Our gait lab needs a lower limb rehabilitation exoskeleton on a wheeled lifting frame, for walking experiments with people whose legs are weak or limp. We'd build it ourselves, about ten a year including those for partner labs. Wearers weigh up to 100 kg, but design the support for 1,350 N. Thighs run from 400 to 450 mm, shanks from 380 to 430 mm, hips from 350 to 420 mm wide. We want to log joint angles and how much weight the frame carries, and we'll attach our own leg cuffs.

Hips and knees each need 65 N·m continuous, 100 N·m peak and 250 degrees a second. Hips go 100 degrees forward and 15 back, knees from straight to 100, and legs should spread 10 degrees. A limp leg counts as 5 kg at the foot, and must be liftable to level. Limp toes mustn't drag, yet the ankle should still move 10 degrees up and 20 down. Lift the longest-legged wearer's soles 80 mm off the floor. Wearers lean on their forearms with up to 500 N a side, helpers push forward at the back with 300 N, and a stumble puts 300 N on one foot, downward or sideways.

It lives indoors on flat floors, and has to pass an opening 1.25 m wide and 1.95 m high. Keep it under 1.3 m long and 100 kg, with 650 mm of clear floor where the feet move. Power is a 48 V, 1,000 W supply. Wearer and therapist must both be able to stop it from where they are, and if the power dies one helper has to get the wearer down onto a seat.

The designer's answer:

**What the loads ask**

The wearer hangs about 583 mm in front of the column, so 1,350 N decides the frame. The joints are decided by speed and torque together, and the leg links by the sideways stumble.

**Decisions**

1. **Support from behind.** An overhead gantry must clear the head of a tall wearer who is also lifted 80 mm, which leaves no height for a beam under 1.95 m. A column behind the wearer stays low and leaves the front open. The price is a moment of 1,350 N × 0.639 m = 863 N·m about the column's middle. Two 6061 side plates, 108 × 12.7 mm, see about 22 MPa from it at their lowest pocket.

2. **A U-shaped base.** A closed frame would put a bar under the feet. The U is a welded steel box 65 mm deep with 80 mm rails, 880 mm apart. The front castors take 60% of the wearer and at most half the machine: (82 + 42)/2 = 62 kg each, against a rating of 90 kg.

3. **A screw lift on two rails.** A ball screw would need a brake, and a way to release it, before anyone could be lowered without power. A self-locking screw actuator holds by itself, and a hex key through the rear panel winds it down. It gives 3,000 N; the wearer plus at most 60 kg of carriage (estimate) needs 1.94 kN. A load cell under it logs the supported weight. The offset load puts 1,350 × 0.614/0.156/2 = 2.7 kN on each guide carriage, rated 17.8 kN. Each rail lies against the front flank of a milled groove. Two tongues reach out through slots in the column, and a moving blind closes the slots to fingers.

4. **One bent tube from grip to grip.** It carries pelvis, armrests and handgrips. Its 28.6 × 4 mm section has a modulus of 1,675 mm³. Where the brace meets it, wearer and armrest together give (675 × 193 + 500 × 227)/1,675 = 146 MPa, against 355 MPa yield. The 28.6 × 2 mm brace tube sees more where it leaves the tray's rib: 614 N·m over the 189 mm between the tubes is 3.25 kN, and 3,250 × 68/1,037 = 213 MPa, before shear and torsion.

5. **Rotary drums at hips and knees.** A linear actuator on a crank loses lever over the 115 degrees asked of the hip: at the ends only cos 57.5° = 0.54 is left, so it must be sized for nearly twice the torque. A frameless motor driving a strain wave gear keeps its torque at every angle.

6. **An 80 to 1 gear, with the circular spline as output.** That gives 81 to 1.
   - Torque: 1.25 × 81 × 0.75 = 76 N·m, rated at 75. A 50 to 1 set would give 48 N·m.
   - Speed: 4,100/81 × 6 = 304 degrees a second. A 100 to 1 set would give 244.
   - Peak: the drive board limits it to 120 N·m; the gear allows 178.
   - Brake: 1.5 × 81 = 121.5 N·m.
   - Angle: a rod from the output runs back through the hollow rotor shaft to the encoder board, so the output itself is measured.

7. **Hard stops inside the drum.** Hardened 6 mm pins run in a closed track of 43.5 mm radius, covered by the hub's flange, so no finger reaches it. Peak torque puts 120/0.0435 = 2.8 kN on a pin, and its tail passes that to the hanger.

8. **Free abduction, adjustable width.** Each leg hangs on a 16 mm fore-and-aft pin. A 12 mm dowel in a slot limits it to 1.5 degrees inward and 12 outward. A sideways stumble on the longest leg puts 300 × 1,085/28 = 11.6 kN on that dowel, or 81 MPa over its 12 × 12 mm contact. Slides on the pelvis beam set 320 to 460 mm between the drums.

9. **Telescopic links.** Sets of fixed links would mean taking a leg apart for every wearer. Square links telescope instead, in 10 mm steps, held by an index plunger and a cam lever. The thigh tube is 7075 bar bored to 13.5 mm, which leaves 4.2 mm of wall at the index holes. Cuff carriers slide along the links for the lab's own cuffs.

10. **A sprung ankle without a motor.** A motor there would add mass at the far end of the leg. One spring, 10 mm compressed at about 26.3 N/mm and pushing 17 mm behind the pin, holds the foot level with 4.5 N·m. A limp foot and calf ask roughly 4 N·m (estimate).

**Power, stopping and cables**

The mains supply lies on the base. The white box on the bracket holds a buffer battery, safety contactor and lift driver. Four drive boards sit on the back plate, which cools them. Six stop buttons drop the contactor and close the brakes: one under each of the wearer's thumbs, one under each armrest for the therapist, one on the column and one on the back box.

For a rescue, a guarded switch opens all four brakes from a small lithium battery of their own, stuck to the front of the buffer battery. They ask 4 × 12 = 48 W to open, or 1 A, and it gives 2 A. At every start, before the wearer is buckled in, the helper turns that switch: each hip and knee must swing freely by hand, or the machine isn't used. That battery can't be recharged, and at 1 A its 1.4 Ah last 84 minutes. Tests of half a minute use 50 of them in 100 starts, so it's changed after every 100 starts, with 34 minutes left for a rescue, and after any rescue.

Each motor has one 9 mm cable with a keyed plug, slack enough for the widest pelvis, full flexion and the longest thigh. The grips' leads run inside the arm tube.

**Making ten a year**

- Base, bracket and handles: cut sheet and bent tube, welded and powder-coated. Coped ends fit round their neighbours.
- Pelvis, hangers, links and ankles: milled 6061, or 7075 where the leg's loads are highest. Inside corners are rounded for the cutter.
- Drums, hubs, shafts and pins: turned, with bearing seats cut in few chuckings.
- Caps, back box, heel cups and toe caps: printed in PA12, which needs no tooling.
- White cover: vacuum-formed ABS with 3 degrees of draft.
- Harness: cut and sewn. Its load-bearing webbing runs from buckle to steel anchor, so no padding carries the wearer.
- Bought: motors, gears, bearings, brakes, rails, lift, castors, buckles, switches and electrical units.

**Order of assembly and service**

1. Weld and coat the base; fit castors, load cell and lift.
2. Fit rails, carriages and tongues to the column sides, then the blind and front panel.
3. Bolt on the bracket, run the carriage to both ends, and only then tighten the column; this sets the rails parallel.
4. Fit the electrics and armrests, then the pelvis with its back plate and drive boards.
5. Build each drum on its hanger, join the links, add the feet, and hang each leg on its pin.
6. Plug in the cables; fit boxes, belt and harness; zero the encoders; test the stops and the brake release.

The back box comes off with the motor cables still plugged in, and the caps snap off the drums.

**Check against the brief**

- Support of 1,350 N: met by calculation in column, rails and lift. Not shown in the bracket's tubes: combined stress and weld fatigue at brace and ribs must be worked out. The rest of the path, from base to harness, is to be proof-loaded.
- Thigh 380 to 470 mm, shank 360 to 450 mm, hips 338 to 478 mm between the pads: met.
- 120 N·m peak, 304 degrees a second: met. 65 N·m continuous: not shown, as the drive lowers the current once the winding passes 60 °C. The heat in a capped drum must be worked out and measured, and cooling added if it goes past that. All four joints at full torque and speed give out 1,590 W before losses, so the battery covers short peaks above the 1,000 W supply.
- Hip 115 forward and 20 back, knee 0 to 115: met.
- Spread of 10 degrees: met; the joint gives 12. With hips 420 mm wide and the longest leg lifted off the floor, rails 800 mm apart would stop the ankle at about 9 degrees, so they stand 880 mm apart. At 10 degrees the ankle's outside is 256 − 14 + 1,009 × sin 10° = 417 mm from the middle, and the rail begins at 440.
- Limp leg to level: met at peak torque. On the longest leg, 5 kg under the foot asks 47 N·m and the leg's own mass about 30 (estimate), just above the continuous rating; the brake should hold long pauses.
- Ankle 15 up and 25 down: met. Toe drag: to be tested on wearers.
- Soles off the floor: met, 102 mm with the longest leg.
- Forearms, 500 N a side: open in the bracket's tubes until their combined stress and weld fatigue are worked out; pads and clamps are to be proof-loaded.
- Push of 300 N at the back: to be tested for tipping, with brakes on, the lift raised and the machine empty. At 1.5 m up it asks 450 N·m. Front castors 895 mm ahead of the rear ones, with half the machine on them, would leave 81 × 9.81 × 0.895/2 = 356, and it could tip. They stand 150 mm further forward, about 0.59 m ahead of the same centre of mass, which leaves 84 × 9.81 × 0.59 = 486, or 466 with the wheels trailing 24 mm behind their swivels. Rear ballast is added if weighing asks for it.
- Stumble: missed at the hip, else to be tested. Sideways, the knee hanger's 40 × 10 mm tail sees 177 N·m/667 mm³ = 265 MPa against 503. At the hip, 287 N·m over 25 mm between bearings would be 11.5 kN, above the thin bearing's 5.8 kN; taken as a moment by the crossed roller bearing, it is 2 × 287/0.052 = 11.0 kN against 10.6. The hips need a larger roller bearing, and so a bigger drum, which has still to be worked out. Downward, 300 N more than 121.5/300 = 0.4 m ahead of the hip overcomes its brake; whether the leg may then give way must be settled.
- Size: met, 1,144 mm wide with a castor pedal turned out, 1,266 long, 1,757 high.
- Clear floor: met, 824 mm between the front castors' pedals turned inward. The supply's corner comes further in, but only near the column.
- Mass: estimated at 84 kg; to be weighed.
- Logging: met for hips, knees and carried weight; missed for the ankles and the legs' spread, which have no sensors. Each ankle and swing pin needs a magnetic angle sensor; its seat, and its lead along the moving leg, have still to be worked out.
- Cuffs and 48 V supply: met.
- Stop buttons: met for the wearer, and for a therapist on either side or behind. A button on the left armrest alone would leave out a therapist on the right, so each armrest has one.
- Getting down without power: missed for an ordinary chair. The hips stop 768 mm above the floor, so the seat must be a high stool. Freeing the joints also needs a battery that isn't flat, which is why the release switch has its own. Each machine needs a backless seat with brakes that a hand pump raises under the wearer, who stays buckled to the back plate. The feet hang in the seat's way, so it must be tried whether one helper can spread the legs and roll it in between them.

Heel cup and toe cap limit feet to 262 mm, shoe included, which is too short for most men's shoes. The foot plate must be lengthened to suit the longest shoe, which the lab has still to give. Another trade-off: the supply overhangs the base's left edge. A hot, bare knee motor could burn a hand, so both knees have caps.

**Open points**

The model that follows doesn't have the larger hip bearings, the sensors at ankles and swing pins, or the rescue seat. All of them must be settled before release, and so must the bracket's tubes, the motors' heat, the hips' hold in a downward stumble and the foot length.

design.py (build123d, millimetres) builds the pieces and their assembly, and ends with product, the parts list, where each made piece names the folder of its shop programs. Its other words: bodies: what moves as one, the first standing still; joins: how the copies of a body hold; joints: a tree, each at 0 in the pose drawn; stops: copies that meet at the end of a range; couples: gears, screws, belts and cables; followers: pushed along until they touch; springs: their two ends; cables: drawn only; order: each copy with the way it comes from, and how far; show: about six seconds of the product at work; carries: the load of its use; yearly: how many are made in a year; spec: the ratings, loads, sizes and flows of such a product; drives: what moves each axis; tools: tool points with their payload. Part 1 of 5:

FILE: design.py
"""Lower limb rehabilitation exoskeleton on a wheeled lifting frame. X is forward, Y is the wearer's left."""

import math

from build123d import *


RIGHT, LEFT = SIDES = (-1, 1)
PX, NX, PY, NY, PZ, NZ = (1, 0, 0), (-1, 0, 0), (0, 1, 0), (0, -1, 0), (0, 0, 1), (0, 0, -1)
ABOVE, BELOW = (Align.CENTER, Align.CENTER, Align.MIN), (Align.CENTER, Align.CENTER, Align.MAX)


def frame(origin, x=PX, z=PZ):
    return Plane(origin, x_dir=x, z_dir=z).location


def facing(out, *points):
    """Mouths of holes; each one's z points out of the metal."""
    return [Plane(p, z_dir=out).location for p in points]


def polar(radius, angle):
    return radius * math.cos(math.radians(angle)), radius * math.sin(math.radians(angle))


def bolt_circle(out, pcd, count, z, start=0):
    return facing(out, *[(*polar(pcd / 2, start + k * 360 / count), z) for k in range(count)])


def sunk(places, depth):
    return [p * Pos(0, 0, -depth) for p in places]


# Screws, by thread size
PITCH = {2.5: 0.45, 3: 0.5, 4: 0.7, 5: 0.8, 6: 1, 8: 1.25, 10: 1.5, 12: 1.75}
TAP_DRILL = {2.5: 2.05, 3: 2.5, 4: 3.3, 5: 4.2, 6: 5, 8: 6.8, 10: 8.5, 12: 10.2}
CLEARANCE = {2.5: 2.9, 3: 3.4, 4: 4.5, 5: 5.5, 6: 6.6, 8: 9, 10: 10.5, 12: 13}
COUNTERBORE = {3: 6.1, 4: 7.6, 5: 9.2, 6: 11, 8: 14}
CAP_HEAD = {2.5: (4.5, 2), 3: (5.5, 2.5), 4: (7, 3), 5: (8.5, 4), 6: (10, 5), 8: (13, 6)}  # ISO 4762: diameter, key
BUTTON_HEAD = {3: (5.7, 2), 4: (7.6, 2.5), 5: (9.5, 3), 6: (10.5, 4), 8: (14, 5), 10: (17.5, 6)}  # ISO 7380
SUNK_HEAD = 2.24  # ISO 10642: head over thread diameter
CLIP_GROOVE = {10: 9.6, 12: 11.5}  # DIN 471
CLIP_T, GROOVE_W = 1, 1.1
LEAD_IN = 0.5

# Base
BASE_LOW, BASE_TOP = 105, 170
BASE_REAR, BASE_NOSE, BASE_IN, BASE_OUT = -115, 1045, 440, 520
HEEL_R, NOSE_R, THROAT_R = 110, 30, 80
DECK_T, FLOOR_T, WALL_T = 3.42, 1.9, 1.9
WALL_H = BASE_TOP - BASE_LOW - DECK_T - FLOOR_T
WALL_SEAM = 960
DRAINS = [(x, k * y) for k in SIDES for x, y in ((BASE_REAR / 2, 300), (300, (BASE_IN + BASE_OUT) / 2), (930, (BASE_IN + BASE_OUT) / 2))]
BASE_HALF = [(BASE_REAR, BASE_OUT, HEEL_R), (BASE_NOSE, BASE_OUT, NOSE_R), (BASE_NOSE, BASE_IN, NOSE_R), (0, BASE_IN, THROAT_R)]
INSET = WALL_T / 2
OUTER_WALL = [(BASE_REAR + INSET, 0), (BASE_REAR + INSET, BASE_OUT - INSET, HEEL_R - INSET), (BASE_NOSE - INSET, BASE_OUT - INSET, NOSE_R - INSET),
              (BASE_NOSE - INSET, BASE_IN + INSET, NOSE_R - INSET), (WALL_SEAM, BASE_IN + INSET)]
INNER_WALL = [(-INSET, 0), (-INSET, BASE_IN + INSET, THROAT_R + INSET), (WALL_SEAM, BASE_IN + INSET)]
BOSS_D, BOSS_THREAD = 28, 28
BOSS_SECTION = [(0, 0), (BOSS_D, 0, 1), (BOSS_D, WALL_H, 1), (0, WALL_H)]
NUT_BAR_W, NUT_BAR_T, BULKHEAD_Y = 22, 6.35, 100
EARTH_AT, EARTH_T, EARTH_STUD = Pos(-30, 265, BASE_TOP) * Rot(0, 0, 70), 0.8, 10
WHEEL_D, WHEEL_W, TRAIL, AXLE_D, SWIVEL_D = 75, 24, 24, 8, 46
AXLE_Z = WHEEL_D / 2 - BASE_LOW
CASTORS = [(-42, -405, 10), (-42, 405, 10), (1003, -480, 40), (1003, 480, 40)]  # x, y, swivel
SUPPLY = (295, 127, 50)
SUPPLY_AT = Pos(138, 455, BASE_TOP) * Rot(0, 0, 38)
SUPPLY_HOLES = facing(NZ, (32, -25, 0), (-32, 25, 0))

# Column
COLUMN_W, COLUMN_H = 170, 1580
SIDE_W, SIDE_T, PANEL_T, LID_T = 107.95, 12.7, 1.9, 4.76
COLUMN_X = -PANEL_T - SIDE_W / 2
SIDE_Y = (COLUMN_W - SIDE_T) / 2
PANEL_ROWS = [155 + 304 * k for k in range(5)]
SLOT_Y, SLOT_W, SLOT_LOW, SLOT_HIGH, SLIT_W, SLIT_HIGH = 22, 15, 606, 1212, 2, 1540
GREASE_HOLES, GREASE_D = (588, 669, 750), 8.5
LEAD_HOLE, LEAD_HOLE_D, ACCESS_D = (-44, 79), 9, 18
SIDE_POCKETS, SIDE_POCKET_DEEP = [(-38, 38, 130, 570), (10, 38, 610, 830), (-8, 38, 880, 1265), (-38, 38, 1370, 1555)], 8
LID_SPAN = 70
FOOT_L, FOOT_OUT, FOOT_UP, FOOT_T, FOOT_PITCH, FOOT_RIB, FOOT_R = 104, 50, 56, 8, 21, 4, 6
FOOT_ROW = [FOOT_PITCH * k for k in range(-2, 3)]
FOOT_BOLT_OUT, FOOT_BOLT_UP = 40, 46
FOOT_SECTION = [(0, 0), (FOOT_OUT, 0), (FOOT_OUT, FOOT_T), (FOOT_T, FOOT_UP), (0, FOOT_UP)]
FOOT_HOLES = facing(PZ, *[(x, FOOT_BOLT_OUT, FOOT_T) for x in FOOT_ROW]) + facing(PY, *[(x, FOOT_T, FOOT_BOLT_UP) for x in FOOT_ROW])
TUBE_D, TUBE_WALL, TUBE_R = 28.575, 2, 50
HANDLE_X, HANDLE_Z = -46, 1486
FLANGE_W, FLANGE_H, FLANGE_T, FLANGE_SPAN = 38, 72, 4.76, 52
PUSH_HANDLE = [(0, 0, 0), (0, 0, 185), (-135, 0, 185)]
STOP_Z, STOP_HOLE = 1420, 22.3  # IEC 60947-5-1 panel hole

# Lift
LIFT_DOWN, LIFT_UP = 200, 100
LIFT_X, LIFT_PIN_Z, LIFT_SHUT = -31, 1025, 470
LIFT_FOOT_Z = LIFT_PIN_Z - LIFT_SHUT - LIFT_DOWN
EYE_D, EYE_W, EYE_SLOT, ROD_D, BARREL_D, LIFT_MOTOR_OFF = 10.2, 28, 6.2, 25, 38, 46
HAND_DRIVE_Z, HAND_DRIVE_D, HAND_DRIVE_KEY = 40, 11, 6  # a hex key winds the lift down without power
CELL_D, CELL_H, CELL_STUD, CELL_FLATS = 42, 100, 24, 36
JAM_NUT, JAM_GAP = 6, 2  # ISO 4035 M12; the gap under it lets the post turn either way until its tab lies fore and aft
POST_Z, POST_THREAD = BASE_TOP + CELL_H + JAM_GAP + JAM_NUT, 22
POST_D, POST_TAB, POST_TAB_H = 24, 6, 27
POST_PIN = LIFT_FOOT_Z - POST_Z
POST_H = POST_PIN + 11
POST_SECTION = [(0, 0), (POST_D, 0, 1), (POST_D, POST_H, 1), (0, POST_H)]
RAIL_X, RAIL_Z, RAIL_L, RAIL_W, RAIL_H, RAIL_SINK = -82, 1100, 580, 20, 17.5, 8.5
RAIL_SEAT, RAIL_PLAY = 1, 0.2  # a rail is set against the front flank of its milled groove, which keeps it straight; the play lies behind it
RAIL_Y = COLUMN_W / 2 - SIDE_T + RAIL_SEAT
RAIL_ROW = [60 * k - 270 for k in range(10)]
BLOCK_L, BLOCK_W, BLOCK_H, BLOCK_SPAN = 77.5, 44, 30, 156
BLOCK_HOLES = [(a * 18, b * 16) for a in SIDES for b in SIDES]
TONGUE_Z, TONGUE_H, TONGUE_T, TONGUE_SINK = 1130, 240, 12, 7.3
TONGUE_IN = SLOT_Y - TONGUE_T / 2
TONGUE_OUT = RAIL_Y - BLOCK_H
TRAY_ROWS = (1070, 1116, 1162, 1208)
BLIND_X, BLIND_T, BLIND_W, BLIND_LAP, SHOULDER_H = -5.6, 3.18, 76, 10, 10
BLIND_LEADS, BLIND_LEAD_D = (1002, 1256), 7
PIN_D, PIN_HEAD = 10, 16
UPPER_GRIP, LOWER_GRIP = 2 * SLOT_Y + TONGUE_T + 1, EYE_W + 0.5

# Bracket and white box
ARM_Y, ARM_Z, BRACE_Z, CROSS_X = 237, 1229, 1040, 75
ARM_WALL = 4  # the wearer hangs on this tube
GRIP_X, GRIP_L, GRIP_ANGLE = 768, 138, 60
THUMB_D, THUMB_PITCH, THUMB_SEAT, THUMB_THREAD, THUMB_L = 16, 1, 10, 10, 32  # a stop button forms the tip of each grip
END_SPIGOT, GRIP_SPIGOT_D, THUMB_CORE = 14, TUBE_D - 2 * ARM_WALL - 0.2, THUMB_D - THUMB_PITCH
GRIP_SPIGOT = [(THUMB_CORE, -END_SPIGOT), (GRIP_SPIGOT_D, -END_SPIGOT, 1), (GRIP_SPIGOT_D, 0)]
ARM_LEAD = facing(NZ, (CROSS_X, 0, -TUBE_D / 2))[0]  # the grips' leads leave the tube here, under the cover
BRACE_X, BRACE_ANGLE, STRUT_X, STRUT_ANGLE = 290, 62, 238, 65
COPE = 9  # a coped end stops this far short of the other tube's axis
RISE = ARM_Z - BRACE_Z
BRACE_L = RISE / math.sin(math.radians(BRACE_ANGLE)) - COPE
STRUT_L = RISE / math.sin(math.radians(STRUT_ANGLE)) - 2 * COPE
TRAY_X, TRAY_T, TRAY_W, TRAY_R = 5, 4.76, 328, 8
TRAY = [(CROSS_X - TUBE_D / 2, 0), (TRAY_X + TRAY_T / 2, 0, TRAY_R), (TRAY_X + TRAY_T / 2, RISE, TRAY_R), (CROSS_X - TUBE_D / 2, RISE)]
RIB_LOW, RIB_HIGH, RIB_FACE, STANDOFF_H = 1002, 1266, TRAY_W / 2 + TRAY_T, 8
COVER_X, COVER_Z, COVER_W, COVER_H, COVER_DEEP = 3, 1124, 355.2, 315, 139.5  # inside
COVER_T, COVER_R, COVER_DRAFT, COVER_NOTCH = 2.6, 18, 3, 32
COVER_SCREW_X, COVER_ROWS = 15, (1012, 1068, 1201, 1256)
FILLER_T, FILLER_SPAN = 2.38, 19
FILLER_ROWS = [z + k * FILLER_SPAN / 2 for z in (BRACE_Z, ARM_Z) for k in SIDES]
COVER_SEAT = COVER_W / 2 + COVER_T - (COVER_SCREW_X - COVER_X - BUTTON_HEAD[4][0] / 2) * math.tan(math.radians(COVER_DRAFT))
GROMMET_Y, GROMMET_Z, GROMMET_HOLE, GROMMET_BORE, GROMMET_LIP = 80, 1210, 16, 12, 1.5
CONTROL_X, CONTROL_ROWS = 103, (1136, 1088, 1184)  # main switch, leg release and start button in the cover's left wall
CONTROL_HOLES = [Pos(COVER_X, COVER_W / 2 + COVER_T, z) * Rot(0, 0, -COVER_DRAFT) * frame((CONTROL_X - COVER_X, 0, 0), PX, PY) for z in CONTROL_ROWS]
MAIN_SWITCH, BUTTON_L, BUTTON_THREAD, CONTROL_HOLE = (36, 44, 38), 34, 13, 22.5  # IEC 60947-5-1 panel hole, drilled
CONTROLLER, CONTROLLER_SPAN = (102, 55, 96), 70
CONTROLLER_AT = Pos(COVER_X, -8, COVER_Z + COVER_H / 2 + COVER_T) * Rot(0, COVER_DRAFT, 0) * Pos(72, 0, 0)
CONTROLLER_HOLES = facing(NZ, *[(k * CONTROLLER_SPAN / 2, 0, -COVER_T) for k in SIDES])

# Electrics on the tray: sizes across, up and deep, and places across and up
SHELF = frame((TRAY_X + TRAY_T, 0, (ARM_Z + BRACE_Z) / 2), PY, PX)
BATTERY, BATTERY_Y = (118, 110, 84), -96
RESCUE_BATTERY = (108, 106, 21)  # it sticks to the front of the other, and opens the brakes when that one is flat
STRAP_T, STRAP_W, STRAP_R, STRAP_FOOT = 1.52, 30, 2.3, 24
STRAP_HALF = [(BATTERY[1] / 2 + STRAP_FOOT, STRAP_T / 2), ((BATTERY[1] + STRAP_T) / 2, STRAP_T / 2, STRAP_R), ((BATTERY[1] + STRAP_T) / 2, BATTERY[2] + STRAP_T / 2, STRAP_R)]
BATTERY_STRAP = STRAP_HALF + [(-p[0], *p[1:]) for p in STRAP_HALF[::-1]]
STRAP_SPAN = BATTERY[1] + 30
EAR_T, EAR_L = 2, 12
CONTACTOR, LIFT_DRIVER, CHOPPER, INERTIAL = (90, 46, 70), (90, 40, 30), (90, 30, 26), (30, 30, 14)
UNIT_Y, UNIT_ROWS = 98, (44, -10, -54)
FUSE_BLOCK, FUSE_BLOCK_AT = (56, 26, 32), SHELF * Pos(0, -32, 0) * Rot(0, 0, 90)
DIODE, DIODE_AT = (40, 26, 18), SHELF * Pos(0, 46, 0) * Rot(0, 0, 90)

# Clamps on the arm tube
CLAMP_W, CLAMP_H, CLAMP_GAP, CLAMP_BOLT_Y, CLAMP_SINK = 48, 22, 0.4, 18.5, 6
SADDLE_X, SADDLE_L, SADDLE_SPAN, PAD_SPAN, PAD_SEAT = 617, 158, 130, 90, 17.5
PAD_X = 620
HAND_STOP, HAND_STOP_AT = (44, 30, 24), [frame((10, s * CLAMP_W / 2, -9), PX, (0, s, 0)) for s in SIDES]  # the therapist's stop buttons; one form of clamp serves both pads
PAD_ROWS = [(-144, 30, 8, 22), (-138, 54, 2, 29), (-120, 72, -2, 35), (-70, 84, -4, 41), (0, 88, -4, 43),
            (70, 84, -4, 40), (120, 72, -2, 33), (138, 54, 2, 27), (144, 30, 8, 21)]  # x, width, low, high
PIVOT_X, PIVOT_Z, LEAN = 455, 1138, 4
HANGER_REAR, HANGER_FRONT, HANGER_LOW, LUG_LOW, LUG_T = -35, 16, 27, -18, 14
HANGER_MID, HANGER_SPAN = (HANGER_REAR + HANGER_FRONT) / 2, 32

# Pelvis and back, from the pivot
TORSO = Pos(PIVOT_X, 0, PIVOT_Z) * Rot(0, LEAN, 0)
BEAM_REAR, BEAM_FRONT, BEAM_LIP, BEAM_Y, BEAM_LOW, BEAM_HIGH = -5, 30, 4, 196, -48, 38
BEAM_POCKETS, BEAM_POCKET_H, BEAM_POCKET_DEEP = [(-122, 94), (0, 100), (122, 94)], 68, 22
CHEEK_T, CHEEK_REAR, CHEEK_HIGH = 12, -33, 62
CHEEK_FACE = ARM_Y - CLAMP_W / 2
CHEEK_BOLTS, CHEEK_SINK, LOCK = [(12, -34), (12, 25)], 8.2, (-23, 13)
SLIDE_T, SLIDE_LOW, SLIDE_HIGH, SLIDE_IN, SLIDE_OUT = 12, -40, 30, 6, 191
SLIDE_MID, SLIDE_FACE = (SLIDE_LOW + SLIDE_HIGH) / 2, BEAM_FRONT + SLIDE_T
WIDTH_TRAVEL, WIDTH_BOLTS, WIDTH_ROWS, WIDTH_SLOT = 70, (105, 155), (-23, 23), 8.4
HIP_ARM_IN, HIP_ARM_T, HIP_ARM_FRONT, HIP_LUG_REAR, HIP_LUG_LOW = 175, 14, 114, 72, -70
HIP_ARM_ROWS = (-28, -5, 18)
HIP_PAD_T = 6
HIP_X, SWING_Y, SWING_Z, HIP_DROP = 140, 215, -32, 129
SWING_IN, SWING_OUT, SWING_STOP_R = 1.5, 12, 28
SWING_DOWEL, SWING_DOWEL_L, SWING_TRACK = 12, 50, 13
SWING_D, SWING_BUSH, SWING_HEAD, SWING_DEEP, SWING_R = 16, 18, 22, 34, 17
HIP_HANGER_W = 50
BUSH_FLANGE, SWING_PLAY = 1, 0.3  # the hanger's end play on its pin
SWING_L = HIP_HANGER_W + 2 * BUSH_FLANGE + SWING_PLAY + SWING_DEEP
SWING_SECTION = [(0, -SWING_L), (SWING_D - 0.04, -SWING_L, 1), (SWING_D - 0.04, 0), (SWING_HEAD, 0), (SWING_HEAD, 3, 0.8), (0, 3)]
BACK_W, BACK_T, BACK_HIGH = 314, 6.35, 387
BACK_REAR = BEAM_REAR - BACK_T
BACK_SPARE = [(-102, 358), (0, 358), (102, 358), (-130, 337), (-120, 337), (120, 337), (130, 337)]
BACK_BOLTS = [(k * 62, z) for k in SIDES for z in (-32, 22)]
BOX_W, BOX_H, BOX_DEEP, BOX_Z, BOX_T = 280, 108, 106, 108, COVER_T
BOX_SCREWS = [(a * (BOX_W / 2 - 8), b * (BOX_H / 2 - 8)) for a in SIDES for b in SIDES]
LOOP_X, LOOP_Y, LOOP_Z, LOOP_H, LOOP_R, LOOP_D, LOOP_WALL = -54, 275, 262, 122, 32, 25.4, 1.6
CHANNEL_Y, CHANNEL_T, CHANNEL_L, CHANNEL_DEEP, CHANNEL_R = 42, 4.76, 160, 64, 8
CHANNEL = [(k * (CHANNEL_Y - CHANNEL_T / 2), *rest) for k, *rest in ((1, CHANNEL_DEEP), (1, CHANNEL_T / 2, CHANNEL_R), (-1, CHANNEL_T / 2, CHANNEL_R), (-1, CHANNEL_DEEP))]
CHANNEL_BOLTS = [(k * 18, z) for k in SIDES for z in (-60, 20)]
BACK_HANDLE = [(-LOOP_H / 2, 0, 0), (-LOOP_H / 2, 0, LOOP_Y - CHANNEL_Y), (LOOP_H / 2, 0, LOOP_Y - CHANNEL_Y), (LOOP_H / 2, 0, 0)]

# Electrics in the back box, across and up from its middle
BOARD_T, BOARD_HOLE, SPACER_D, SPACER_H = 1.6, 2.7, 5, 3
DRIVE_BOARD, DRIVE_HOLES = (-27, 39, -28, 28), [(x, k * 24.5) for x in (-23.5, 26) for k in SIDES]
DRIVE_AT = [Pos(x, 22, 0) * Rot(0, 0, -90) for x in (96, -96, 30, -30)]
PHASE_PLUG, SIGNAL_PLUG, BUS_PLUG, CAN_PLUG = (30, 0), (35, 17), (-20, 16), (-12, 23)
THERMAL_PAD, THERMAL_T = (0, 25, -14, 14), 3.18  # the pad is drawn as cut; the board squeezes it down to the spacers
MOTOR_CABLE, P_CLIP_X, P_CLIP_W, P_CLIP_T, P_CLIP_HOLE = 9, 65, 12, 1.2, 11
P_CLIP_EYE = MOTOR_CABLE / 2 + P_CLIP_T
POWER_BOARD, POWER_SPAN, POWER_HOLE, PILLAR_H = (136, 70), (126, 60), 4.3, 35
POWER_AT = Pos(0, -15, PILLAR_H)
POWER_HOLES = [(a * POWER_SPAN[0] / 2, b * POWER_SPAN[1] / 2) for a in SIDES for b in SIDES]
POWER_INLET, SENSOR_PLUG, STOP_PLUGS = (0, -20), (0, 16), [(-20, 28), (20, 28), (45, -27)]
DRIVE_OUTLETS, DRIVE_SIGNALS = [(x, 8) for x in (48, -48, 22, -22)], [(x, 28) for x in (50, -50, 35, -35)]
INERTIAL_AT, LEAD_NOTCH, LEAD_NOTCHES = (0, 30), 5, [(0, -BOX_H / 2), (-63, BOX_H / 2), (63, BOX_H / 2)]

VEST_T, VEST_Y, VEST_LOW, VEST_HIGH, VEST_GAP = 5, 118, 44, 296, 30
VEST_FACE = BEAM_REAR + VEST_T
VEST_SCREW_Y, VEST_WASHER_Z, VEST_STRIP_Z = 48, 176, 240
FOOTMAN_Y, FOOTMAN_Z, FOOTMAN_SPAN, FOOTMAN_H = 140, 286, 40, 12
FOOTMAN_GAP, VEST_TAB = 3.5, 14  # the bar squeezes the vest's tab, which runs on so far past it
STRIP_L, STRIP_W, STRIP_T, STRIP_ROW = 80, 24, 3.42, (-25, 0, 25)  # they clamp the cloth to the frame
VEST_ROWS = [VEST_WASHER_Z] + [VEST_STRIP_Z + z for z in STRIP_ROW]
PADDED_T, WEBBING_T, SHOULDER_W, WEBBING_W, HARNESS_Y, TAIL_Y = 5, 2, 50, 38, 88, 136
BAR_D, SEAM_L, LAY = 6, 60, WEBBING_T + 0.1  # webbing goes round a bar and lies back on itself; a fixed end is box-stitched there
BIGHT, ON_PAD = (BAR_D + WEBBING_T) / 2, (PADDED_T + WEBBING_T) / 2
TAPE_T = 1  # each half of a closed hook and loop tape
LUMBAR_FACE, LUMBAR_REAR, LUMBAR_W, LUMBAR_T, LUMBAR_R = 51, 11, 160, 3.04, 6
LUMBAR_X, LUMBAR_LOW, LUMBAR_HIGH = LUMBAR_FACE - LUMBAR_T / 2, BEAM_LOW - LUMBAR_T / 2, BEAM_HIGH + LUMBAR_T / 2
LUMBAR = [(LUMBAR_REAR, LUMBAR_LOW), (LUMBAR_X, LUMBAR_LOW, LUMBAR_R), (LUMBAR_X, LUMBAR_HIGH, LUMBAR_R), (LUMBAR_REAR, LUMBAR_HIGH)]
LUMBAR_HOLES = [p for k, z in zip(SIDES, (LUMBAR_LOW, LUMBAR_HIGH)) for p in facing((0, 0, k), *[(20, s * 62, z + k * LUMBAR_T / 2) for s in SIDES])]
LUMBAR_PAD, BELT_SLEEVE_W = (200, 96, 10), 75
BELT_W, BELT_LOW, BELT_INNER, BELT_FRONT, BELT_Y, BELT_LAP = 100, -50, 84, 122, 160, 60
BELT_REAR, FRONT_X = LUMBAR_FACE + PADDED_T / 2, BELT_FRONT + PADDED_T
BELT = [(BELT_INNER, -BELT_LAP), (BELT_INNER, BELT_Y, 13), (BELT_REAR, BELT_Y, 13), (BELT_REAR, -BELT_Y, 30), (BELT_FRONT, -BELT_Y, 30), (BELT_FRONT, BELT_LAP)]
BELT_SOCKET_Y, BELT_TONGUE_Y = 124, -134
YOKE_TOP, YOKE_FOOT = (52, 296), (FRONT_X, 70)
SHOULDER_STRAP = [(VEST_FACE + PADDED_T / 2, 200), (VEST_FACE + PADDED_T / 2, YOKE_TOP[1], 18), (*YOKE_TOP, 24), (*YOKE_FOOT, 100), (FRONT_X, -95)]
KEEPER_ROW, KEEPER_L, KEEPER_T = (32, 88), 16, 3
YOKE_START, YOKE_END, YOKE_TAPE = 20, 130, 100
BUCKLE_W, BUCKLE_Z, SOCKET_BAR, TONGUE_BAR, TONGUE_L = 48, -134, 28, 20, 14
BUCKLE_X, BUCKLE_T, BAR_L = FRONT_X + ON_PAD + BIGHT, BAR_D + 2 * WEBBING_T, WEBBING_W + 0.6
ANCHOR_T, ANCHOR_ROW, TAIL_ROW = 3, (34, 56), -22  # an anchor's screws lie so far from its bar
ANCHOR_BAR_Z, SHOULDER_BAR_Z = -62, YOKE_TOP[1] + ON_PAD + BIGHT
ANCHOR_ROWS, SHOULDER_ROWS = [ANCHOR_BAR_Z + x for x in ANCHOR_ROW], [SHOULDER_BAR_Z - x for x in ANCHOR_ROW]
WEBBING_SLOT_W, WEBBING_SLOT = BUCKLE_W + 4, (SHOULDER_BAR_Z - 13, SHOULDER_BAR_Z + 9)  # the back plate's slots pass the shoulder webbing with its anchor
ANCHOR_X, TAIL_X = BACK_REAR - ANCHOR_T / 2, BACK_REAR - WEBBING_T / 2
LEG_HANG, LEG_DROP, LEG_LOOP = 35, 130, [(-84, -290, 60), (-15, -335, 50), (70, -280, 80), (FRONT_X + ON_PAD, -198, 40)]
TAIL_STRAP = [(TAIL_X, 0), (TAIL_X, -42, 10), (-62, -62, 30), (-90, -136, 80), (-134, -200, 80), (-150, -268)]

# Legs: the inner faces of the drums lie LEG_Y from the middle
LEG_Y = 160
THIGH = {RIGHT: 440, LEFT: 430}
SHANK = {RIGHT: 390, LEFT: 410}
THIGH_ANGLE = {RIGHT: 21, LEFT: -11}  # forward of plumb
SHANK_ANGLE = {RIGHT: 0, LEFT: -40}
FOOT_ANGLE = {RIGHT: 0, LEFT: 50}
HIP_FLEX, HIP_EXTEND, KNEE_FLEX, TOE_UP, TOE_DOWN = 115, 20, 115, 15, 25
THIGH_MIN, SHANK_MIN, LENGTH_TRAVEL, LENGTH_STEP = 380, 360, 90, 10

# Drum actuator: z runs outward from the inner face, x along the lower link
DRUM_D, DISC_T, KEY_TOP = 102, 6, 8
RATIO = 81  # 80 to 1 set with the circular spline as output
SPLINE_D, SPLINE_Z, SPLINE_W, SPLINE_PCD, TOOTH_D = 85, 12.5, 10, 75, 63.5
SPLINE_SEAT = SPLINE_Z + SPLINE_W
CUP_END, CUP_BOSS_T, CUP_BOSS_D, CUP_BORE, CUP_PCD = 44.3, 5.3, 40, 20, 30
WAVE_Z, WAVE_BORE = 7.3, 10
ROLLER_BORE, ROLLER_D, ROLLER_Z, ROLLER_W, ROLLER_PITCH = 40, 65, 47, 10, 52
ROLLER_END, INNER_SHOULDER, OUTER_SHOULDER = ROLLER_Z + ROLLER_W, 47.5, 58
RING_T, RETAINER_END, NIP = 2.5, ROLLER_Z + 2, 0.05  # each seat is NIP shorter than its bearing ring, so that the screws clamp the ring
HUB_Z, HUB_T, HUB_D, HUB_PCD = 60, 4, 96, 89
SPIGOT_D = HUB_D - 0.08  # H7/e7
CAN_Z, CAN_FLANGE = HUB_Z + HUB_T, HUB_Z + 2 * HUB_T
HANGER_OUT, HANGER_BORE = 72, 78.4
FORK_IN, FORK_OUT = 72.5, 80
THIN_BORE, THIN_D, THIN_W = 76.2, 88.9, 6.35
THIN_Z = FORK_OUT - THIN_W
STATOR_D, STATOR_BORE, STATOR_Z, STACK, WINDING = 70, 51, 70.5, 18, 5
ROTOR_D, ROTOR_BORE, ROTOR_Z, ROTOR_END = 49.8, 40, 68.5, 90.5
BRAKE_D, BRAKE_Z, BRAKE_END, BRAKE_PCD = 56, 94.5, 109, 50
CAN_D, CAN_SHOULDER, CAN_REAR_D, CAN_END, SENSOR_HOLE = 75, 101, 62, 112.5, 37
ENCODER_D, ENCODER_HOLE, ENCODER_PLUG = 59, 3.2, (-11, 0)
END_Z, END_ROOM, END_CEILING, MOTOR_END, END_NOTCH = 111, 43, 117.5, 119, 9
END_GAP = 0.3  # the motor end's skirt stays off the can, so that it clamps even the thinnest encoder board
PHASE_D, PHASE_BEND, PHASE_R, PHASE_HOLE, PHASE_ANGLES = 2.3, 7.5, 32.5, 2.8, (168, 176, 184, 192)  # a hole for each phase and one for the thermistor
OUTLET_X, OUTLET_LOW, OUTLET_W, OUTLET_WALL, OUTLET_PANEL, OUTLET_EAR, OUTLET_Z = -60, 94, 23, 1.5, 3, 4, 107
PLUG_THREAD, PLUG_NUT, PLUG_D, PLUG_L, PLUG_GAP = 16, 3, 18.7, 42, 4  # M16 x 0.75 circular connector
INLET_FLANGE, INLET_OUT, INLET_IN = 19, 10, 11
CAP_D, KNEE_CAP_D, CAP_Z, CAP_T, CAP_R, CAP_HOLE = 101, 81, 81, 2.5, 9, 2.5
CAP_END = MOTOR_END + CAP_T
CATCH_D, CATCH_Z, CATCH_W, FINGER_W, FINGER_T = 73.4, 84, 3, 12, 2.5
SHAFT_D, SHAFT_Z, SHAFT_END, SHAFT_FLAT, SHAFT_BORE, SHAFT_WAY, SHAFT_STEP = 12, 4.6, 106, 5.2, 8, 4.5, 43
BALL_D, BALL_W, BALL_ZS, COLLAR_END = 21, 5, (50.5, 73), 80  # 6801
SHAFT_RELIEF, LOWER_SEAT, SHAFT_NECK = 11.8, BALL_ZS[0] - 3, (BALL_ZS[0] + BALL_W + 0.5, BALL_ZS[1] - 0.5)  # the upper bearing is tight only on the two seats
BOND = 0.03  # play of a bearing seat that takes demountable retaining compound
BALL_SEAT, THIN_SEAT, THIN_JOURNAL = BALL_D + BOND, THIN_D + BOND, THIN_BORE - BOND
KEY_W, KEY_L, KEY_DEEP, KEY_Z = 3, 10, 1.8, 15  # DIN 6885
CODE_D, CODE_TRACK_R, CODE_Z, CODE_END = 34.5, 13.5, BRAKE_END + 0.4, CAN_END - 1.3  # its fine poles have no field on the axis, where the joint's chip reads
MAGNET_D, MAGNET_BORE, MAGNET_Z, MAGNET_END = 6, 2, CAN_END - 5.2, CAN_END - 2.2  # 74 mT at the joint's chip
ROD_Z, SENSE_ROD_D, ROD_BUSH_L = 1, 3, 4
O_RING_CORD, O_RING_D, O_RING_DEEP = 1, 87.8, 0.8
STOP_R, STOP_D, STOP_L, STOP_END = 43.5, 6, 18, HANGER_OUT - 0.5  # the hub's pins run in the drum's track, which the hub's flange covers
TRACK_W, TRACK_Z, TRACK_SWEEP = STOP_D + 0.4, STOP_END - STOP_L - 0.5, HIP_FLEX + HIP_EXTEND
STOP_SPREAD, KNEE_HUB_TURN = (TRACK_SWEEP - KNEE_FLEX) / 2, 60  # a hip has one pin; a knee has two, which shorten its sweep
HIP_MOTOR_TURN, KNEE_MOTOR_TURN = (HIP_EXTEND - HIP_FLEX) / 2 - STOP_SPREAD, KNEE_FLEX / 2 - KNEE_HUB_TURN
STOP_HOLES = {k: Pos(*polar(STOP_R, k * STOP_SPREAD), HANGER_OUT) for k in SIDES}
DISC_DOWEL, DISC_DOWEL_L, DISC_DOWEL_AT = 3, 8, facing(NZ, (-47.5, 0, DISC_T))[0]  # it clocks the drum, and so the track, to the link
DISC_HOLES = bolt_circle(NZ, 93, 12, 0, 15)
SPANNER_D, SPANNER_Z, SPANNER_ANGLES = 2.5, 48, (60, 90)  # holes for a pin spanner
DISC_SINK = 3.2
SPLINE_HOLES = bolt_circle(NZ, SPLINE_PCD, 12, SPLINE_Z)
CUP_HOLES = bolt_circle(NZ, CUP_PCD, 8, CUP_END - CUP_BOSS_T)
RING_HOLES = bolt_circle(PZ, 72, 12, ROLLER_END + RING_T, 15)
HANGER_HOLES = bolt_circle(PZ, HUB_PCD, 6, HANGER_OUT, 30)
BRAKE_HOLES = bolt_circle(PZ, BRAKE_PCD, 3, CAN_END, 30)
END_HOLES = bolt_circle(PZ, BRAKE_PCD, 3, MOTOR_END, 90)
BRAKE_THREADS = bolt_circle(PZ, BRAKE_PCD, 6, BRAKE_END, 30)
BRAKE_LEAD = Pos(-BRAKE_PCD / 2, 0, CAN_END)
PHASE_HOLES = facing(PZ, *[(*polar(PHASE_R, angle), CAN_SHOULDER) for angle in PHASE_ANGLES])
OUTLET_HOLES = facing(PZ, *[(*polar(34.3, 180 + k * 27), CAN_SHOULDER + OUTLET_EAR) for k in SIDES])

# Turned sections: diameter, z and chamfer of each corner
DRUM_SECTION = [(O_RING_D, DISC_T), (DRUM_D, DISC_T, 0.5), (DRUM_D, ROLLER_END - NIP, 0.5), (ROLLER_D, ROLLER_END - NIP, 0.5), (ROLLER_D, ROLLER_Z), (OUTER_SHOULDER, ROLLER_Z),
                (OUTER_SHOULDER, CUP_END + 0.7), (TOOTH_D + 2, CUP_END + 0.7, 2), (TOOTH_D + 2, SPLINE_SEAT), (SPLINE_D + 0.03, SPLINE_SEAT),
                (SPLINE_D + 0.03, DISC_T + O_RING_DEEP, 0.3), (O_RING_D, DISC_T + O_RING_DEEP)]
RING_SECTION = [(OUTER_SHOULDER, ROLLER_END), (DRUM_D, ROLLER_END), (DRUM_D, ROLLER_END + RING_T, 0.5), (OUTER_SHOULDER, ROLLER_END + RING_T, 0.3)]
RETAINER_SECTION = [(14, CUP_END - 3), (CUP_BORE - 0.01, CUP_END - 3, 0.5), (CUP_BORE - 0.01, CUP_END), (INNER_SHOULDER, CUP_END, 0.5), (INNER_SHOULDER, ROLLER_Z),
                    (ROLLER_BORE - 0.01, ROLLER_Z), (ROLLER_BORE - 0.01, RETAINER_END, 0.3), (14, RETAINER_END)]  # its two spigots centre the flexspline in the output bearing
HUB_SECTION = [(BALL_SEAT, RETAINER_END + NIP, 0.4), (ROLLER_BORE, RETAINER_END + NIP, 0.5), (ROLLER_BORE, ROLLER_END), (INNER_SHOULDER, ROLLER_END), (INNER_SHOULDER, HUB_Z),
               (SPIGOT_D, HUB_Z), (SPIGOT_D, CAN_Z, 0.4), (27, CAN_Z), (27, BALL_ZS[1] + BALL_W, 0.5), (BALL_SEAT, BALL_ZS[1] + BALL_W, 0.4), (BALL_SEAT, BALL_ZS[1]), (18.5, BALL_ZS[1]),
               (18.5, BALL_ZS[0] + BALL_W), (BALL_SEAT, BALL_ZS[0] + BALL_W)]
CAN_SECTION = [(STATOR_D + 0.06, CAN_Z, 0.5), (SPIGOT_D, CAN_Z), (SPIGOT_D, CAN_FLANGE, 0.5), (HANGER_BORE - 0.4, CAN_FLANGE), (HANGER_BORE - 0.4, THIN_Z), (THIN_JOURNAL, THIN_Z),
               (THIN_JOURNAL, FORK_OUT + 0.5), (CAN_D, FORK_OUT + 2), (CAN_D, CAN_SHOULDER, 0.5), (CAN_REAR_D, CAN_SHOULDER), (CAN_REAR_D, END_Z - END_GAP), (ENCODER_D, END_Z - END_GAP),
               (ENCODER_D, CAN_END, 0.3), (SENSOR_HOLE, CAN_END), (SENSOR_HOLE, BRAKE_END), (BRAKE_D + 0.1, BRAKE_END), (BRAKE_D + 0.1, BRAKE_Z, 0.5), (STATOR_D - 2, BRAKE_Z),
               (STATOR_D - 2, STATOR_Z + STACK), (STATOR_D + 0.06, STATOR_Z + STACK)]
ROTOR_HUB_SECTION = [(30, ROTOR_Z - 2, 0.5), (43, ROTOR_Z - 2), (43, ROTOR_Z), (ROTOR_BORE - 0.05, ROTOR_Z), (ROTOR_BORE - 0.05, ROTOR_END, 0.5),
                     (SHAFT_D - 0.04, ROTOR_END, 0.3), (SHAFT_D - 0.04, COLLAR_END, 0.5), (30, COLLAR_END)]
SHAFT_SECTION = [(SHAFT_WAY, SHAFT_Z), (WAVE_BORE - 0.02, SHAFT_Z, 0.4), (WAVE_BORE - 0.02, SPLINE_SEAT), (SHAFT_RELIEF, SPLINE_SEAT, 0.2),
                 (SHAFT_RELIEF, LOWER_SEAT - 0.5), (SHAFT_D, LOWER_SEAT), (SHAFT_D, BALL_ZS[1] + BALL_W),
                 (14.5, BALL_ZS[1] + BALL_W), (14.5, COLLAR_END), (SHAFT_D, COLLAR_END), (SHAFT_D, SHAFT_END, 0.5), (SHAFT_BORE, SHAFT_END), (SHAFT_BORE, SHAFT_STEP),
                 (SHAFT_WAY, SHAFT_STEP - 0.6)]
ROD_SECTION = [(0, ROD_Z), (SENSE_ROD_D, ROD_Z), (SENSE_ROD_D, MAGNET_Z), (MAGNET_BORE - BOND, MAGNET_Z), (MAGNET_BORE - BOND, MAGNET_END, 0.3), (0, MAGNET_END)]
SHAFT_GROOVES = [(CLIP_GROOVE[WAVE_BORE], WAVE_Z - GROOVE_W), (CLIP_GROOVE[SHAFT_D], BALL_ZS[0] - GROOVE_W)]

# Links: x from the joint's axis
LINK_W, LINK_END, LINK_TAPER, NECK_R = 40, 137, (9, 6), 16
BRIDGE_IN, BRIDGE_OUT, BLOCK_TOP, NECK_HOLE_X, NECK_HOLE = 69, 80, 35, 58, 7
LINK_STOCK, LINK_WALL, LINK_TUBE_R = 22.225, 3, 3
THIGH_BORE = 13.5  # the thigh's tube is bored from bar, so that its index holes lie in a thick wall
LINK_TUBE, TUBE_START, TUBE_LEAD_IN = 21.9, 70, 1  # the tube is milled to size on all four faces
LINK_Z = KEY_TOP + LINK_TUBE / 2
TUBE_SEAT, GUIDE = LINK_TUBE - 0.02, LINK_TUBE + 0.08  # tight in the fork, sliding in the socket
THIGH_TUBE_END, SHANK_TUBE_END = THIGH_MIN - DRUM_D / 2 - 2, 252
CROSS_ROW, CROSS_SINK = (87, 105, 123), 4.5
TAIL_HOLES = facing(NZ, *[(x, k * 14.8, 0) for x in (77, 114) for k in SIDES])
SLIDER, SLIDER_START, INDEX_D = 15.875, 72, 4.2
TRAVEL_PIN_X, TRAVEL_PIN_D, TRAVEL_PIN_L, TRAVEL_SLOT = 134, 4, 10, 4.4
COLLAR_L, COLLAR_W, COLLAR_REAR, COLLAR_EAR, COLLAR_EAR_W, COLLAR_BOLT, COLLAR_SLIT = 14, 30, 20, 30, 22, 23.5, 4
PLUNGER_TRAVEL, PLUNGER_NOSE, PLUNGER_HEAD = 4.5, 6, 9.5
CUFF_X = {("thigh", RIGHT): 172, ("thigh", LEFT): 202, ("shank", RIGHT): 187, ("shank", LEFT): 187}
CUFF_L, CUFF_W, CUFF_T, CUFF_WING, CUFF_BEND, CUFF_TOP = 42, 58, 6.35, 32, 17, 36
CUFF_GAP = 0.15  # the clamp bottoms on its plate before either yields
CUFF_HOLES = facing(PZ, *[(a * 11, b * 22, CUFF_TOP) for a in SIDES for b in SIDES])
CUFF_MID, (WING_RUN, WING_DROP) = KEY_TOP - CUFF_T / 2, polar(CUFF_WING, CUFF_BEND)
CUFF_PLATE = [(-CUFF_W / 2 - WING_RUN, CUFF_MID - WING_DROP), (-CUFF_W / 2, CUFF_MID, 13), (CUFF_W / 2, CUFF_MID, 13), (CUFF_W / 2 + WING_RUN, CUFF_MID - WING_DROP)]
CUFF_PLATE_AT = frame((0, 0, 0), PY, PX)
LIFT_CABLE, CLIP_L, CLIP_WALL, CLIP_FOOT = 6, 12, 1.7, 2.5
CRANK_IN, CRANK_OUT, TAIL_T, SOCKET_FAR, SOCKET_NEAR, THROAT_X = 65, 82, LINK_Z - GUIDE / 2, 163, 104, -179
SOCKET_ROW, GUIDE_SCREW_L = (-149, -131, -113), 8
WINDOW, WINDOW_R, SOCKET_PIN_X, THROAT_REAR = 22.6, 2.8, -156, 23.3
TAIL_IN = -4  # the knee hanger's tail stands so far inside the drum's face
SOCKET_HOLES = facing(NZ, *[(x, k * 15.3, TAIL_IN) for x in (-140, -122) for k in SIDES])

# Ankle and foot, from the ankle pin
SOLE_T, TREAD_T, TREAD_Z = 3, 6.35, -36
FOOT_W, FOOT_IN, HEEL_X, TOE_X = 100, 80, -46, 121
ANKLE_L, ANKLE_W, ANKLE_GAP, ANKLE_EAR = 58, 38, 18.2, 13
ANKLE_GRIP = ANKLE_W + 0.2
WING, WING_HIGH, EYE_R, EYE_FLOOR, ANKLE_BUSH = 26, 8, 9, -10.5, 12
ROCKER_X, ROCKER_R, WING_LOW = 17, 10, 8  # the round under each wing, and the wing's height over the pin
SPRING_X, SPRING_D, SPRING_WIRE, SPRING_FREE, SPRING_COILS, SPRING_HOLE = -18.5, 17.5, 2.8, 52.5, 7.5, 18  # it holds the foot level with 4.5 N m, and gives over 11 N m at the stop
STEM_D, STEM_L, STEM_HEAD, STEM_THREAD, SLEEVE_FLANGE = 4, 20, 7, 7, 1.5  # ISO 7379 shoulder screw
ANKLE_HOLES = facing(NZ, *[(x, k * 12.5, TREAD_Z - TREAD_T) for x in (-10, 20) for k in SIDES])
EAR_X, EAR_W, EAR_H, EAR_SHEET, EAR_BAR, EAR_SLOT, EAR_SPARE = 59, 34, 44, 3.04, 7, 4, (12, 22)
EAR_HOLES = facing(PZ, *[(k * 11, -TREAD_T / 2, EAR_SHEET) for k in (-1, 0, 1)])
INSTEP_W, INSTEP_Y = 25, (FOOT_W + EAR_SHEET) / 2 - BIGHT
INSTEP_HALF = [(INSTEP_Y, EAR_H - EAR_BAR - LAY + WEBBING_T / 2), (INSTEP_Y, 69, 14)]
INSTEP = INSTEP_HALF + [(0, 82, 70)] + [(-p[0], *p[1:]) for p in INSTEP_HALF[::-1]]
HEEL_H, HEEL_LIP, TOE_H, TOE_R, TOE_LIP, SHELL_T = 58, 14, 56, 38, 8, 2.5


# Features


def rounded_corner(before, corner, after):
    """Start, middle and end of the arc at a corner (x, y, radius)."""
    p = Vector(corner[:2])
    if len(corner) < 3:
        return p, p, p
    a, b = (Vector(before[:2]) - p).normalized(), (Vector(after[:2]) - p).normalized()
    half, r = math.radians(a.get_angle(b)) / 2, corner[2]
    return p + a * (r / math.tan(half)), p + (a + b).normalized() * (r / math.sin(half) - r), p + b * (r / math.tan(half))


def profile(points, plane=Plane.XY):
    """A sketch through corners (x, y) or (x, y, radius)."""
    if sum(a[0] * b[1] - a[1] * b[0] for a, b in zip(points, points[1:] + points[:1])) < 0:
        points = points[::-1]
    arcs = [rounded_corner(points[k - 1], p, points[(k + 1) % len(points)]) for k, p in enumerate(points)]
    with BuildSketch(plane) as sketch:
        with BuildLine():
            for k, (start, middle, end) in enumerate(arcs):
                if (start - arcs[k - 1][2]).length > 1e-6:
                    Line(arcs[k - 1][2], start)
                if (end - start).length > 1e-6:
                    ThreePointArc(start, middle, end)
        make_face()
    return sketch.sketch


def oblong(x0, x1, y0, y1, *radius):
    return [(x0, y0, *radius), (x1, y0, *radius), (x1, y1, *radius), (x0, y1, *radius)]


def both_sides(half):
    return half + [(p[0], -p[1], *p[2:]) for p in half[::-1]]


def extrude_x(points, x0, x1, mode=Mode.ADD):
    extrude(profile(points, Plane.YZ.offset(min(x0, x1))), abs(x1 - x0), dir=PX, mode=mode)


def extrude_y(points, y0, y1, mode=Mode.ADD):
    extrude(profile(points, Plane.XZ.offset(-min(y0, y1))), abs(y1 - y0), dir=PY, mode=mode)


def extrude_z(points, z0, z1, mode=Mode.ADD):
    extrude(profile(points, Plane.XY.offset(min(z0, z1))), abs(z1 - z0), dir=PZ, mode=mode)


def chamfered(section):
    """A turned section as points (radius, z), with its chamfers cut."""
    corners, points = [Vector(p[0] / 2, p[1]) for p in section], []
    for k, p in enumerate(corners):
        near = (corners[k - 1], corners[(k + 1) % len(corners)])
        points += [p + (q - p).normalized() * section[k][2] for q in near] if len(section[k]) > 2 else [p]
    return [(p.X, p.Y) for p in points]


def revolve_z(section, mode=Mode.ADD):
    revolve(profile(chamfered(section), Plane.XZ), Axis.Z, mode=mode)


def ring(bore, outside, z0, z1, *edge, mode=Mode.ADD):
    inner = edge if bore else ()
    revolve_z([(bore, z0, *inner), (outside, z0, *edge), (outside, z1, *edge), (bore, z1, *inner)], mode)

def beside(line, off):
    """A line that runs so far to the left of another."""
    ways, corners = [(Vector(b[:2]) - Vector(a[:2])).normalized() for a, b in zip(line, line[1:])], []
    for p, a, b in zip(line, ways[:1] + ways, ways + ways[-1:]):
        q = Vector(p[:2]) + Vector(-a.Y - b.Y, a.X + b.X) * (off / (1 + a.dot(b)))
        corners.append((q.X, q.Y, *[r - off * math.copysign(1, a.cross(b).Z) for r in p[2:]]))
    return corners


def band(line, thickness):
    """The outline of a strip about its centre line."""
    return beside(line, thickness / 2) + beside(line, -thickness / 2)[::-1]


def doubled_back(line, hand, corners=0, rest=SEAM_L, lay=LAY):
    """Webbing that turns round a bar at its end, follows itself back past some corners, and runs on by rest."""
    tip = Vector(line[-1])
    ahead = (tip - Vector(line[-2][:2])).normalized()
    aside = Vector(-ahead.Y, ahead.X) * hand
    bight = [(tip - ahead * back + aside * across, r) for back, across, r in ((0, 0, 3), (0, 2 * BIGHT, 3), (5.7, 2 * BIGHT, 3), (11.7, lay, 6))]
    *passed, toward = beside(line, hand * lay)[-2::-1][:corners + 1]
    strap = line[:-1] + [(p.X, p.Y, r) for p, r in bight] + passed
    end = Vector(strap[-1][:2]) + (Vector(toward[:2]) - Vector(strap[-1][:2])).normalized() * rest
    return strap + [(end.X, end.Y)]


def drilled(places, d, depth):
    with Locations(*places):
        Cylinder(d / 2, depth, align=BELOW, mode=Mode.SUBTRACT)


def tapped(places, d, depth):
    """Blind threads, drilled two pitches deeper."""
    drilled(places, d, depth)
    drilled(places, TAP_DRILL[d], depth + 2 * PITCH[d])


def coned(places, d, mouth):
    with Locations(*places):
        Cone(d / 2, mouth / 2, (mouth - d) / 2, align=BELOW, mode=Mode.SUBTRACT)


def counterbored(places, d, sink, depth):
    drilled(places, CLEARANCE[d], depth)
    drilled(places, COUNTERBORE[d], sink)


def countersunk(places, d, depth):
    drilled(places, CLEARANCE[d], depth)
    coned(places, CLEARANCE[d], SUNK_HEAD * d)


def seat(places, d, depth):
    """A reamed or bored hole with its lead-in."""
    drilled(places, d, depth)
    coned(places, d, d + 2 * LEAD_IN)


def seen_from(place, places):
    return [place.inverse() * p for p in places]


def bent_tube(points, d, wall, radius):
    with BuildPart() as tube:
        with BuildLine() as path:
            FilletPolyline(*points, radius=radius)
        with BuildSketch(Plane(points[0], z_dir=Vector(points[1]) - Vector(points[0]))):
            Circle(d / 2)
            Circle(d / 2 - wall, mode=Mode.SUBTRACT)
        sweep(path=path.wire())
    return tube.part


def bent_strip(line, thickness, width, holes=(), d=0):
    with BuildPart() as strip:
        extrude_z(band(line, thickness), -width / 2, width / 2)
        if holes:
            drilled(holes, d, thickness)
    return strip.part


# Base


def supply_points(z):
    return [(*tuple((SUPPLY_AT * p).position)[:2], z) for p in SUPPLY_HOLES]


def make_base_deck():
    with BuildPart() as deck:
        extrude_z(both_sides(BASE_HALF), 0, DECK_T)
        drilled(facing(NZ, *[(COLUMN_X + x, k * (COLUMN_W / 2 + FOOT_BOLT_OUT), 0) for x in FOOT_ROW for k in SIDES]), CLEARANCE[6], DECK_T)
        drilled(facing(NZ, (LIFT_X, 0, 0)), CLEARANCE[12], DECK_T)
        drilled(facing(NZ, *supply_points(0)), CLEARANCE[4], DECK_T)
    return deck.part


def make_base_floor():
    with BuildPart() as floor:
        extrude_z(both_sides(BASE_HALF), 0, FLOOR_T)
        drilled(facing(NZ, *[(x, y, 0) for x, y, _ in CASTORS]), CLEARANCE[12], FLOOR_T)
        drilled(facing(NZ, *supply_points(0)), ACCESS_D, FLOOR_T)  # they vent the weldment and pass a driver
        drilled(facing(NZ, *[(x, y, 0) for x, y in DRAINS]), CLEARANCE[5], FLOOR_T)  # they hold the sheet on the router, and drain the wash before coating
    return floor.part


def make_outer_wall():
    return bent_strip(OUTER_WALL, WALL_T, WALL_H)


def make_inner_wall():
    return bent_strip(INNER_WALL, WALL_T, WALL_H)


def make_base_boss():
    with BuildPart() as boss:
        revolve_z(BOSS_SECTION)
        tapped(facing(NZ, (0, 0, 0)), 12, BOSS_THREAD)
    return boss.part


def make_bulkhead():
    """It keeps the cross member square under the column's moment."""
    with BuildPart() as bulkhead:
        extrude_z(oblong(BASE_REAR + WALL_T, -WALL_T, -WALL_H / 2, WALL_H / 2, 8), 0, DECK_T)
    return bulkhead.part


def make_nut_bar():
    with BuildPart() as bar:
        extrude_z(oblong(-FOOT_L / 2, FOOT_L / 2, -NUT_BAR_W / 2, NUT_BAR_W / 2, 2), 0, NUT_BAR_T)
        drilled(facing(NZ, *[(x, 0, 0) for x in FOOT_ROW]), 6, NUT_BAR_T)
    return bar.part


# Column and lift


def make_column_side(side):
    out, face, floor = (0, side, 0), side * SIDE_T / 2, side * (RAIL_Y - SIDE_Y)
    rail_x, rail_z, half = RAIL_X - COLUMN_X, RAIL_Z - BASE_TOP, RAIL_W / 2
    with BuildPart() as plate:
        Box(SIDE_W, SIDE_T, COLUMN_H, align=ABOVE)
        for k in SIDES:
            tapped(facing((k, 0, 0), *[(k * SIDE_W / 2, 0, z) for z in PANEL_ROWS]), 4, 10)
        tapped(facing(PZ, *[(k * LID_SPAN / 2, 0, COLUMN_H) for k in SIDES]), 4, 10)
        extrude_y(oblong(rail_x - half - RAIL_PLAY, rail_x + half, rail_z - RAIL_L / 2 - 10, rail_z + RAIL_L / 2 + 10, 9), -face, floor, Mode.SUBTRACT)
        tapped(facing((0, -side, 0), *[(rail_x, floor, rail_z + z) for z in RAIL_ROW]), 5, 8.3)
        for pocket in SIDE_POCKETS:
            extrude_y(oblong(*pocket, 12), -face, side * SIDE_POCKET_DEEP - face, Mode.SUBTRACT)
        drilled(facing(out, *[(x, face, FOOT_BOLT_UP) for x in FOOT_ROW]), 6, SIDE_T)
        drilled(facing(out, *[(HANDLE_X - COLUMN_X, face, HANDLE_Z - BASE_TOP + k * FLANGE_SPAN / 2) for k in SIDES]), 6, SIDE_T)
        drilled(facing(out, *[(0, face, z) for z in GREASE_HOLES]), GREASE_D, SIDE_T)
        if side == RIGHT:
            drilled(facing(out, (LEAD_HOLE[0], face, LEAD_HOLE[1])), LEAD_HOLE_D, SIDE_T)
        else:
            drilled(facing(out, (LIFT_X - COLUMN_X, face, LIFT_PIN_Z - BASE_TOP)), ACCESS_D, SIDE_T)  # the lift pin goes in here
    return plate.part


PANEL_HOLES = facing(PZ, *[(k * SIDE_Y, z, PANEL_T) for z in PANEL_ROWS for k in SIDES])
LID_HOLES = facing(PZ, *[(a * LID_SPAN / 2, b * SIDE_Y, LID_T) for a in SIDES for b in SIDES])
FLANGE_HOLES = facing(PZ, *[(0, k * FLANGE_SPAN / 2, FLANGE_T) for k in SIDES])


def make_front_panel():
    half = [(SLOT_W / 2, SLOT_LOW, 4), (SLOT_W / 2, SLOT_HIGH, 3), (SLIT_W / 2, SLOT_HIGH), (SLIT_W / 2, SLIT_HIGH, 0.8)]
    with BuildPart() as panel:
        extrude_z(oblong(-COLUMN_W / 2, COLUMN_W / 2, 0, COLUMN_H, 1), 0, PANEL_T)
        for y in (-SLOT_Y, SLOT_Y):
            extrude_z([(y + p[0], *p[1:]) for p in half] + [(y - p[0], *p[1:]) for p in half[::-1]], 0, PANEL_T, Mode.SUBTRACT)
        drilled(PANEL_HOLES, CLEARANCE[4], PANEL_T)
    return panel.part


def make_rear_panel():
    with BuildPart() as panel:
        extrude_z(oblong(-COLUMN_W / 2, COLUMN_W / 2, 0, COLUMN_H, 1), 0, PANEL_T)
        drilled(PANEL_HOLES, CLEARANCE[4], PANEL_T)
        drilled(facing(NZ, (0, STOP_Z, 0)), STOP_HOLE, PANEL_T)
        drilled(facing(NZ, (0, LIFT_FOOT_Z + HAND_DRIVE_Z - BASE_TOP, 0)), HAND_DRIVE_D, PANEL_T)
    return panel.part


def make_column_lid():
    with BuildPart() as lid:
        extrude_z(oblong(COLUMN_X, -COLUMN_X, -COLUMN_W / 2, COLUMN_W / 2, 2), 0, LID_T)
        drilled(LID_HOLES, CLEARANCE[4], LID_T)
    return lid.part


def make_foot_bracket():
    half = (FOOT_PITCH - FOOT_RIB) / 2
    with BuildPart() as bracket:
        extrude_x(FOOT_SECTION, -FOOT_L / 2, FOOT_L / 2)
        for x in FOOT_ROW:  # bays between the ribs; the two at the ends are open
            x0, x1 = x - half - FOOT_PITCH * (x == FOOT_ROW[0]), x + half + FOOT_PITCH * (x == FOOT_ROW[-1])
            extrude_z(oblong(x0, x1, FOOT_T, 2 * FOOT_OUT, FOOT_R), FOOT_T, FOOT_UP, Mode.SUBTRACT)
            extrude_y(oblong(x0, x1, FOOT_T, 2 * FOOT_UP, FOOT_R), FOOT_T, FOOT_OUT, Mode.SUBTRACT)
        drilled(FOOT_HOLES, CLEARANCE[6], FOOT_T)
    return bracket.part


def make_push_handle():
    return bent_tube(PUSH_HANDLE, TUBE_D, TUBE_WALL, TUBE_R)


def make_handle_flange():
    with BuildPart() as flange:
        extrude_z(oblong(-FLANGE_W / 2, FLANGE_W / 2, -FLANGE_H / 2, FLANGE_H / 2, 8), 0, FLANGE_T)
        drilled(FLANGE_HOLES, CLEARANCE[6], FLANGE_T)
    return flange.part


def make_tube_end():
    spigot = TUBE_D - 2 * TUBE_WALL - 0.2
    with BuildPart() as end:
        Sphere(TUBE_D / 2)
        split(bisect_by=Plane.XY)
        revolve_z([(spigot - 5, -END_SPIGOT), (spigot, -END_SPIGOT, 1), (spigot, 0), (spigot - 5, 0)])
    return end.part


def make_grip_end():
    with BuildPart() as end:
        Sphere(TUBE_D / 2)
        split(bisect_by=Plane.XY)
        split(bisect_by=Plane.XY.offset(THUMB_SEAT), keep=Keep.BOTTOM)
        revolve_z(GRIP_SPIGOT + [(THUMB_CORE, 0)])
        drilled(facing(PZ, (0, 0, THUMB_SEAT)), THUMB_D, THUMB_THREAD + 2)  # M16 x 1
    return end.part


def make_lift_post():
    with BuildPart() as post:
        revolve_z(POST_SECTION)
        for k in SIDES:
            extrude_z(oblong(-POST_D, POST_D, k * POST_TAB / 2, k * POST_D), POST_H - POST_TAB_H, POST_H, Mode.SUBTRACT)
        drilled(facing(PY, (0, POST_TAB / 2, POST_PIN)), EYE_D, POST_TAB)
        tapped(facing(NZ, (0, 0, 0)), 12, POST_THREAD)
    return post.part


def pin_section(grip):
    return [(0, -grip - 3.5), (PIN_D - 0.05, -grip - 3.5, 0.8), (PIN_D - 0.05, 0), (PIN_HEAD, 0), (PIN_HEAD, 2.5, 0.6), (0, 2.5)]


def pin_groove(grip):
    return CLIP_GROOVE[PIN_D], -grip - GROOVE_W
